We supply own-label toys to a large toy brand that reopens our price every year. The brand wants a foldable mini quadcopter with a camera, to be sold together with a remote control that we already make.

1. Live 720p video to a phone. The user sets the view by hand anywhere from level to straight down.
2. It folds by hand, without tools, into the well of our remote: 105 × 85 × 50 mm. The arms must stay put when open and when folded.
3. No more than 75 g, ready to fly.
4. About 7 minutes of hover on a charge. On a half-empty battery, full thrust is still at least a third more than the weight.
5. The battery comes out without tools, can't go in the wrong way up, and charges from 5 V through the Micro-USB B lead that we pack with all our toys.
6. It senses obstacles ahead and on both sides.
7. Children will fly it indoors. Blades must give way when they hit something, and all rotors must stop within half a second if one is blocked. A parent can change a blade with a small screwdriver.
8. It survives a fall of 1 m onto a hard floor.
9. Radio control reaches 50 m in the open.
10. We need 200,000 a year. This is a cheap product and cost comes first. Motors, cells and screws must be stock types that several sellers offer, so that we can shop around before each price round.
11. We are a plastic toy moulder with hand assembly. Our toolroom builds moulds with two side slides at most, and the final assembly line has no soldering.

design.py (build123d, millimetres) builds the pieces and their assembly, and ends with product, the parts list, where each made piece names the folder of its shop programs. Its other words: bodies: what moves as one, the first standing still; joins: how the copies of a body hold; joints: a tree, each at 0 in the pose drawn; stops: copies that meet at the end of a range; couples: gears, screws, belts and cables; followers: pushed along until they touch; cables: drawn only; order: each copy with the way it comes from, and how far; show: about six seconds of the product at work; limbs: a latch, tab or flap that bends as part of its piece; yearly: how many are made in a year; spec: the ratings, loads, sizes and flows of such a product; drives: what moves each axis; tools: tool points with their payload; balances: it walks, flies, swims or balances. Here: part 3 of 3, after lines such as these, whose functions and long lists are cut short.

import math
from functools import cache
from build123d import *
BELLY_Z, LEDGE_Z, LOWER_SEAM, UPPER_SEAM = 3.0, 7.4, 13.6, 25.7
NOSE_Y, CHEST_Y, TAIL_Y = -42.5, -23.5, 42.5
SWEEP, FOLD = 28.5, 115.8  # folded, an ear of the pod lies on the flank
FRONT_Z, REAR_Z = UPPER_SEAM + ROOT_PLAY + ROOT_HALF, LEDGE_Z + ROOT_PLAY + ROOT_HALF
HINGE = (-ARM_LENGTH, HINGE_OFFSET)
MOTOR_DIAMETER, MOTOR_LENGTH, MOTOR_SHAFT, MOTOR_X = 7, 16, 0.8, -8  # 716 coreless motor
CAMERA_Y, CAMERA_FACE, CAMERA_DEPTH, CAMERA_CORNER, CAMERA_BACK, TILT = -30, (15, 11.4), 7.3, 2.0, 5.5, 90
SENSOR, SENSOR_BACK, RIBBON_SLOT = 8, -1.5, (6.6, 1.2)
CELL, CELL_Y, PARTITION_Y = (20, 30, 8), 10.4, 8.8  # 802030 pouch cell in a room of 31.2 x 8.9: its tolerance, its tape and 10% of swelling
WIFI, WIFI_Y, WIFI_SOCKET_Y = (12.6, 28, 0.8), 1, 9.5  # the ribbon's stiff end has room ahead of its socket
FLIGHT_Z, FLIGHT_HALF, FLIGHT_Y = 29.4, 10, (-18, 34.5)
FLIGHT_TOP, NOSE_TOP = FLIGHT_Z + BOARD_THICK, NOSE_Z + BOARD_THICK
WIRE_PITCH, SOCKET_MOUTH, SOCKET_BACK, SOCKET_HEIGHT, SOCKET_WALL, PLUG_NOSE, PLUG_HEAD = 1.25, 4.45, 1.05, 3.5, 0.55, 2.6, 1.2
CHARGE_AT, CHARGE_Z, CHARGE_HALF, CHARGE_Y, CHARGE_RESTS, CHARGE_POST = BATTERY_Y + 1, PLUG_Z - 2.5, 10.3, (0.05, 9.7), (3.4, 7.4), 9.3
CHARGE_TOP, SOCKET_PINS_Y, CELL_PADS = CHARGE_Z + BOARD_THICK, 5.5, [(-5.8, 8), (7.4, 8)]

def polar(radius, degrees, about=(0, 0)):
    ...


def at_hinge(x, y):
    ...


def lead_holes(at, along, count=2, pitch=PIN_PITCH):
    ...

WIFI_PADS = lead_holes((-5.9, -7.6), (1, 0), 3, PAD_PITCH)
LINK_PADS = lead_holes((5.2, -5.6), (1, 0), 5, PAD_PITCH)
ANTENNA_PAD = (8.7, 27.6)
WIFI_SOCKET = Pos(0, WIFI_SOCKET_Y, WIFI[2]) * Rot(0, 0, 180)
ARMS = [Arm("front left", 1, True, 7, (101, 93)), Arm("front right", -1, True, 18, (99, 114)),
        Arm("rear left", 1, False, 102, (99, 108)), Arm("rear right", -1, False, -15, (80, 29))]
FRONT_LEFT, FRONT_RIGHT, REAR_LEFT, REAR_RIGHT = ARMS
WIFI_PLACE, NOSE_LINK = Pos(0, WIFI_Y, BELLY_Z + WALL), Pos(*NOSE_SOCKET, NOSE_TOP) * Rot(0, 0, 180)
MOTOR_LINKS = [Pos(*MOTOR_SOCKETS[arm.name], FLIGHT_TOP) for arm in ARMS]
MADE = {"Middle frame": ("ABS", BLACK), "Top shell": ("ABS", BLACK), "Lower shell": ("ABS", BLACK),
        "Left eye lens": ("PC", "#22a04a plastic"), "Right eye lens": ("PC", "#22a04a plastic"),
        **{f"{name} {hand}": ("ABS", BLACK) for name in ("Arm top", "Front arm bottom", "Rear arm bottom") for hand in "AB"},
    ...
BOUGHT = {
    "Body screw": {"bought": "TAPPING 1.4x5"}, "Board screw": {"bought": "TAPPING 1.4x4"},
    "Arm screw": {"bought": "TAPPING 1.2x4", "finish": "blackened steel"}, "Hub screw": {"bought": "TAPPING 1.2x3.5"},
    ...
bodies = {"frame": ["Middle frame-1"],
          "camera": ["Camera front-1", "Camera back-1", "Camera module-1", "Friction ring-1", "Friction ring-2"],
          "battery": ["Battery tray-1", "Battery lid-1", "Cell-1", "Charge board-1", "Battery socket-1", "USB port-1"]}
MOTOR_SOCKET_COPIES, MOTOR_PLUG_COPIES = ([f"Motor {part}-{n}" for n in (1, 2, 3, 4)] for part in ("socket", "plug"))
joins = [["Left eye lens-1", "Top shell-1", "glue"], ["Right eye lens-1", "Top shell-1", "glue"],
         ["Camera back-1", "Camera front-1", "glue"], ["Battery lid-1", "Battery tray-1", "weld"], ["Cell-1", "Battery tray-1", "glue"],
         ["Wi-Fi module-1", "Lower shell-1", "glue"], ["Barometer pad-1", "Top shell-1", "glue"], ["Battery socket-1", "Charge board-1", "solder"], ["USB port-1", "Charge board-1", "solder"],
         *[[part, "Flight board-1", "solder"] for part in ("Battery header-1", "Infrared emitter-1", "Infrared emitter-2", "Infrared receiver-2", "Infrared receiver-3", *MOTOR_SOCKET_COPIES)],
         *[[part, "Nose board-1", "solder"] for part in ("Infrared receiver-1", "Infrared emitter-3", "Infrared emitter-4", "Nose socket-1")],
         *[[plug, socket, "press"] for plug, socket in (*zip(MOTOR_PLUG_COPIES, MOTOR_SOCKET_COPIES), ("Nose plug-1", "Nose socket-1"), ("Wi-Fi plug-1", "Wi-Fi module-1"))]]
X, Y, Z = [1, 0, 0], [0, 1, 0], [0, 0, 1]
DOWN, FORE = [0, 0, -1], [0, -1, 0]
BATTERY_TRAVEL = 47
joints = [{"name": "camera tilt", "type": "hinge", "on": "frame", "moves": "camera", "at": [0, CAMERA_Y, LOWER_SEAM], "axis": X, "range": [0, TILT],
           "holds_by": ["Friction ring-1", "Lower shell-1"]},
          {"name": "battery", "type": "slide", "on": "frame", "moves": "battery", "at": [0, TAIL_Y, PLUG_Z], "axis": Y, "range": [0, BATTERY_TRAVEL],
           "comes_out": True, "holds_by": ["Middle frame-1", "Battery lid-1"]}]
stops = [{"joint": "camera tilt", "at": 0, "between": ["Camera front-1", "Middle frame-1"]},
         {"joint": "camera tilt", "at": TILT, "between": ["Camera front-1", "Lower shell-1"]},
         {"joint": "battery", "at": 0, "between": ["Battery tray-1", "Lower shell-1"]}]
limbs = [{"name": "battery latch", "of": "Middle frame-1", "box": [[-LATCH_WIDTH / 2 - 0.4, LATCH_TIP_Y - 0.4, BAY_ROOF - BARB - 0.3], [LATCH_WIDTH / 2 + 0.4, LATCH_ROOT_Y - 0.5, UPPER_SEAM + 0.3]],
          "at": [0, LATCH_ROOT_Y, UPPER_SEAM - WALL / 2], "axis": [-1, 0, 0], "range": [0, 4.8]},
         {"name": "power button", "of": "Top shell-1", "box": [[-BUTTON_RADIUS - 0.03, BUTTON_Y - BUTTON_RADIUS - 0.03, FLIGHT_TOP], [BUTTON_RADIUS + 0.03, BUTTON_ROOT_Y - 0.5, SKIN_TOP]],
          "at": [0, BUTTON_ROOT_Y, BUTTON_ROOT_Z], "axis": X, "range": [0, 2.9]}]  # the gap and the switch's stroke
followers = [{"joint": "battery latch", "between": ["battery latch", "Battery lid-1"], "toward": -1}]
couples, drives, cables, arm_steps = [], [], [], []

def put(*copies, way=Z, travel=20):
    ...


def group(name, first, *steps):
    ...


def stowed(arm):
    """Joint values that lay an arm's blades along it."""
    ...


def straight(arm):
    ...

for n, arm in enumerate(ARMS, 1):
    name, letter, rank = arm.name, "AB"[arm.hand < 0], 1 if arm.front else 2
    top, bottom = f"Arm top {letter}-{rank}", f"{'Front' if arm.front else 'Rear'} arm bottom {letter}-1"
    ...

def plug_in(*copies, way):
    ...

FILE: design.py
# The Wi-Fi and nose leads are soldered to the flight board before it goes in. The Wi-Fi lead and the camera's ribbon are long enough to be plugged
# with the lower shell 20 mm off. The rear motors' plugs pass up through the deck; all four are plugged from above, and the top shell goes on last
order = [*arm_steps,
         group("flight board", ["Flight board-1"], put("Battery header-1", "Infrared receiver-2", "Infrared receiver-3", way=DOWN),
               put("Infrared emitter-1", "Infrared emitter-2", *MOTOR_SOCKET_COPIES)),
         group("nose board", ["Nose board-1"], put("Infrared emitter-3", "Infrared emitter-4", "Infrared receiver-1", "Nose socket-1")),
         group("top shell", ["Top shell-1"], put("Left eye lens-1", "Right eye lens-1", "Barometer pad-1", way=DOWN)),
         group("camera", ["Camera front-1"], put("Camera module-1", way=Y), put("Camera back-1", way=Y), put("Friction ring-1", way=X, travel=5), put("Friction ring-2", way=[-1, 0, 0], travel=5)),
         group("lower shell", ["Lower shell-1"], put("Wi-Fi module-1"), plug_in("Wi-Fi plug-1", way=Y)),
         group("charge board", ["Charge board-1"], put("Battery socket-1", "USB port-1")),
         group("battery", ["Battery tray-1"], put("Cell-1"), put("@charge board"), put("Battery lid-1")),
         {"put": ["Middle frame-1"]}, put("@flight board"), put("Board screw-1", "Board screw-2"), put("@nose board"), plug_in("Nose plug-1", way=Y),
         put("@rear left arm", way=DOWN), put("@rear right arm", way=DOWN), put("@camera", way=DOWN), put("@lower shell", way=DOWN),
         put(*(f"Body screw-{k}" for k in (5, 6, 7, 8)), way=DOWN),
         put("@front left arm"), put("@front right arm"), plug_in(*MOTOR_PLUG_COPIES, way=FORE),
         put("@top shell", travel=25), put(*(f"Body screw-{k}" for k in (1, 2, 3, 4)), way=DOWN, travel=30), put("@battery", way=Y, travel=BATTERY_TRAVEL)]

# Supply rails
#   VBAT: the cell, 3.7 V (4.2 V full), 2.9 A in hover and 5.7 A at full throttle; through the charge board's protection (10 A), the socket and the header (9 A)
#     to a plane of the flight board. It returns through the shunt R15, by which the controller holds the whole current under 9 A
#   VSW: VBAT behind the power latch Q6, 0.3 A: regulator, battery divider and Wi-Fi module. SW1 turns Q6 on, and the controller holds it on through Q8
#     until SW1 is pressed again or the cell is down to 3.3 V at rest. Off, only leakage flows: under 20 uA with the battery's own chips
#   USB 5 V: charges the cell at 0.27 A while the battery is out
#   +3V0: regulator U5 on the flight board, 90 mA: controller U1, radio U2, inertial sensor U3, barometer U4, lamps and infrared parts
# Loads and inputs
#   motors, 0.8 A each in hover, 1.35 A at full throttle and 3.5 A at their peak, which one at a time may take for 0.1 s: low-side MOSFETs Q1 to Q4
#     with diodes D1 to D4; two leads through each hinge to a plug. A blocked rotor draws 2 A more than its throttle asks: after 0.1 s (1 K in its can) all four stop
#     To stop them, the controller turns Q1 to Q4 off and only then Q13 on. Q13 turns on the high-side MOSFETs Q9 to Q12, one across each motor,
#     and each motor brakes itself with 2.2 A at most
#     Seen on its shaft's end, the motor of an A arm turns anticlockwise (white lead on VBAT, black switched), and that of a B arm clockwise (red on VBAT, blue switched)
#   Wi-Fi module, 0.22 A: VSW, ground and one data line, to a plug on the module; the camera hangs on its ribbon
#   eye lamps, nose emitters and nose receiver: on the nose board, by five wires to a plug; Q7 switches the lamps, and Q5 pulses the nose emitters
#   flank emitters and receivers: on the flight board. The three sides are pulsed in turn, and their three receivers share one input (D9, D10)
#   power button SW1 and the remote's emergency stop: the controller stops the motors in the same way. There are no holding brakes or encoders
MOTOR_LEAD, SIGNAL_LEAD, CELL_LEAD = 0.6, 0.5, 0.9
RIBBON = 0.2  # 6 wide, drawn by its thickness


def lead(diameter, colour, *points):
    cables.append({"d": diameter, "finish": f"{colour} plastic", "through": [[body, [round(v, 2) for v in at], [round(v, 3) for v in Vector(*way).normalized()]] for body, at, way in points]})


def plug_tails(place, poles):
    """Where the wires leave a plug, in the order of x."""
    return sorted(tuple((place * Pos(x, y, SOCKET_HEIGHT / 2)).position) for x, y in lead_holes((0, -SOCKET_MOUTH - PLUG_HEAD), (1, 0), poles, WIRE_PITCH))


for arm, link in zip(ARMS, MOTOR_LINKS):
    for k, colour in enumerate(("white", "black") if arm.hand > 0 else ("red", "blue")):
        z, tail, s = 0.55 + 0.7 * k, plug_tails(link, 2)[k], arm.side
        inside = [((MOTOR_X - MOTOR_LENGTH, 1.6 * k - 0.8, z), (-1, 0)), ((-34, 2, z), (-1, 0.2)), ((-44, 2.87, z), (-1, 0)), ((*at_hinge(5, 1.38), z), (-1, 0)),
                  ((*at_hinge(2.6, 2.5), z), (-1, 1)), ((*polar(3.85, 95, HINGE), z), (-1, 0))]
        if arm.front:
            slack = [((s * 13.6, -11, FRONT_Z + z), (-s, -0.15, 0)), ((s * 10.4, -13.7, FRONT_Z + z), FORE), ((s * 10.5, -18.5, FRONT_Z + z + 0.6), (-s * 0.2, -1, 0.2)),
                     ((s * 6.4, -25.5, 31.4 + 0.7 * k), (-s, 0, 0))]
        else:
            x = tail[0] - s * 0.8
            slack = [((s * 12.6, 27.6, REAR_Z + z), (-s * 0.8, -0.5, 0)), ((s * 9.8, 21, REAR_Z + z), FORE), ((s * 9.6, -2, REAR_Z + z), FORE),
                     ((x, -13, 14), (0, -1, 0.7)), ((x, -20.6, UPPER_SEAM - 1), (0, -0.25, 1)), ((tail[0], -21.5, 29.6), Z)]
        lead(MOTOR_LEAD, colour, *((f"{arm.name} arm", arm.point(*at), arm.way(*way)) for at, way in inside), *(("frame", at, way) for at, way in slack), ("frame", tail, Y))
for k, ((x, y), tail, colour) in enumerate(zip(WIFI_PADS, plug_tails(WIFI_PLACE * WIFI_SOCKET, 3), ("red", "black", "yellow"))):
    run = 0.6 * k - 5.1
    lead(SIGNAL_LEAD, colour, ("frame", (x, y, FLIGHT_Z), DOWN), ("frame", (x, y - 2.4, 27.2), FORE), ("frame", (run, -13.6, 27), FORE), ("frame", (run, -15.8, 24.6), DOWN),
         ("frame", (run, -8, 11), Y), ("frame", (run, WIFI_Y + 12, 10.6), Y), ("frame", ((run + tail[0]) / 2, WIFI_Y + 20, 8.8), DOWN), ("frame", tail, FORE))
for (x, y), tail, colour in zip(LINK_PADS, plug_tails(NOSE_LINK, 5), ("red", "black", "green", "yellow", "white")):
    lead(SIGNAL_LEAD, colour, ("frame", tail, Y), ("frame", (tail[0] + 0.6, -17.5, 27.2), (0.3, 1, -0.1)), ("frame", (x, y - 3, 27), Y), ("frame", (x, y, FLIGHT_Z), Z))
for (x, y), colour in zip(CELL_PADS, ("red", "black")):
    lead(CELL_LEAD, colour, ("battery", (x, CELL_Y, 16.2), FORE), ("battery", (x, CHARGE_AT + y, CHARGE_Z), Z))
# The ribbon is 44 long, and lies in a loop in the empty bay: looking down takes 7 of its 21 of slack
lead(RIBBON, "#b8741a", ("camera", (0, CAMERA_Y + SENSOR_BACK, LOWER_SEAM), Y), ("camera", (0, CAMERA_Y + CAMERA_BACK - 0.6, LOWER_SEAM + 0.2), Y),
     ("frame", (0, CHEST_Y + 1.4, LOWER_SEAM + 0.6), Y), ("frame", (0, -18.5, 18), Z), ("frame", (0, -14.5, 21), Y), ("frame", (0, -10.5, 17), DOWN),
     ("frame", (0, -13.5, 10.5), FORE), ("frame", (0, -16, 8), DOWN), ("frame", (0, WIFI_Y - 14.5, 5.5), Y), ("frame", (0, WIFI_Y - 12.5, 5.5), Y))
lead(SIGNAL_LEAD, "grey", ("frame", (*ANTENNA_PAD, FLIGHT_TOP), Z), ("frame", (8, 23, 33.8), FORE), ("frame", (6, -1, 35.5), FORE))  # quarter-wave antenna

BLADES_OUT = {joint: value for arm in ARMS for joint, value in straight(arm).items()}
STOWED = {joint: value for arm in ARMS for joint, value in stowed(arm).items()}


def spun(turns):
    return {f"{arm.name} rotor": STOWED[f"{arm.name} rotor"] - arm.hand * 360 * turns for arm in ARMS}


def folded(angle, *arms):
    return {f"{arm.name} fold": angle for arm in arms}


product = {
    "name": "Folding mini camera quadcopter",
    "yearly": 200000,
    "pieces": {**{name: {"folder": name.lower().replace(" ", "_"), "material": material, "finish": finish} for name, (material, finish) in MADE.items()}, **BOUGHT},
    "bodies": bodies, "joins": joins, "joints": joints, "stops": stops, "couples": couples, "limbs": limbs, "followers": followers,
    "drives": drives, "cables": cables, "order": order, "balances": True,
    "tools": [{"on": "Camera front-1", "at": [0, CAMERA_Y - CAMERA_DEPTH, LOWER_SEAM], "payload_kg": 0}],
    "show": [{"light": True, "seconds": 0.3},
             {"move": {**spun(1), **BLADES_OUT}, "seconds": 0.8},
             {"move": {**spun(5), "camera tilt": TILT}, "seconds": 1.4, "steady": True},
             {"move": {**spun(8), "camera tilt": 0}, "seconds": 1.1, "steady": True},
             {"move": {joint: value for joint, value in STOWED.items() if "blade" in joint}, "seconds": 0.6},
             {"move": folded(FOLD, REAR_LEFT, REAR_RIGHT), "seconds": 0.8},
             {"move": folded(FOLD, FRONT_LEFT, FRONT_RIGHT), "seconds": 0.8},
             {"move": folded(0, FRONT_LEFT, FRONT_RIGHT), "seconds": 0.6},
             {"move": folded(0, REAR_LEFT, REAR_RIGHT), "seconds": 0.6}],
    "spec": {"grams": 58,
             "volts": 3.7, "watts": 11, "run_hours": 0.12},
}
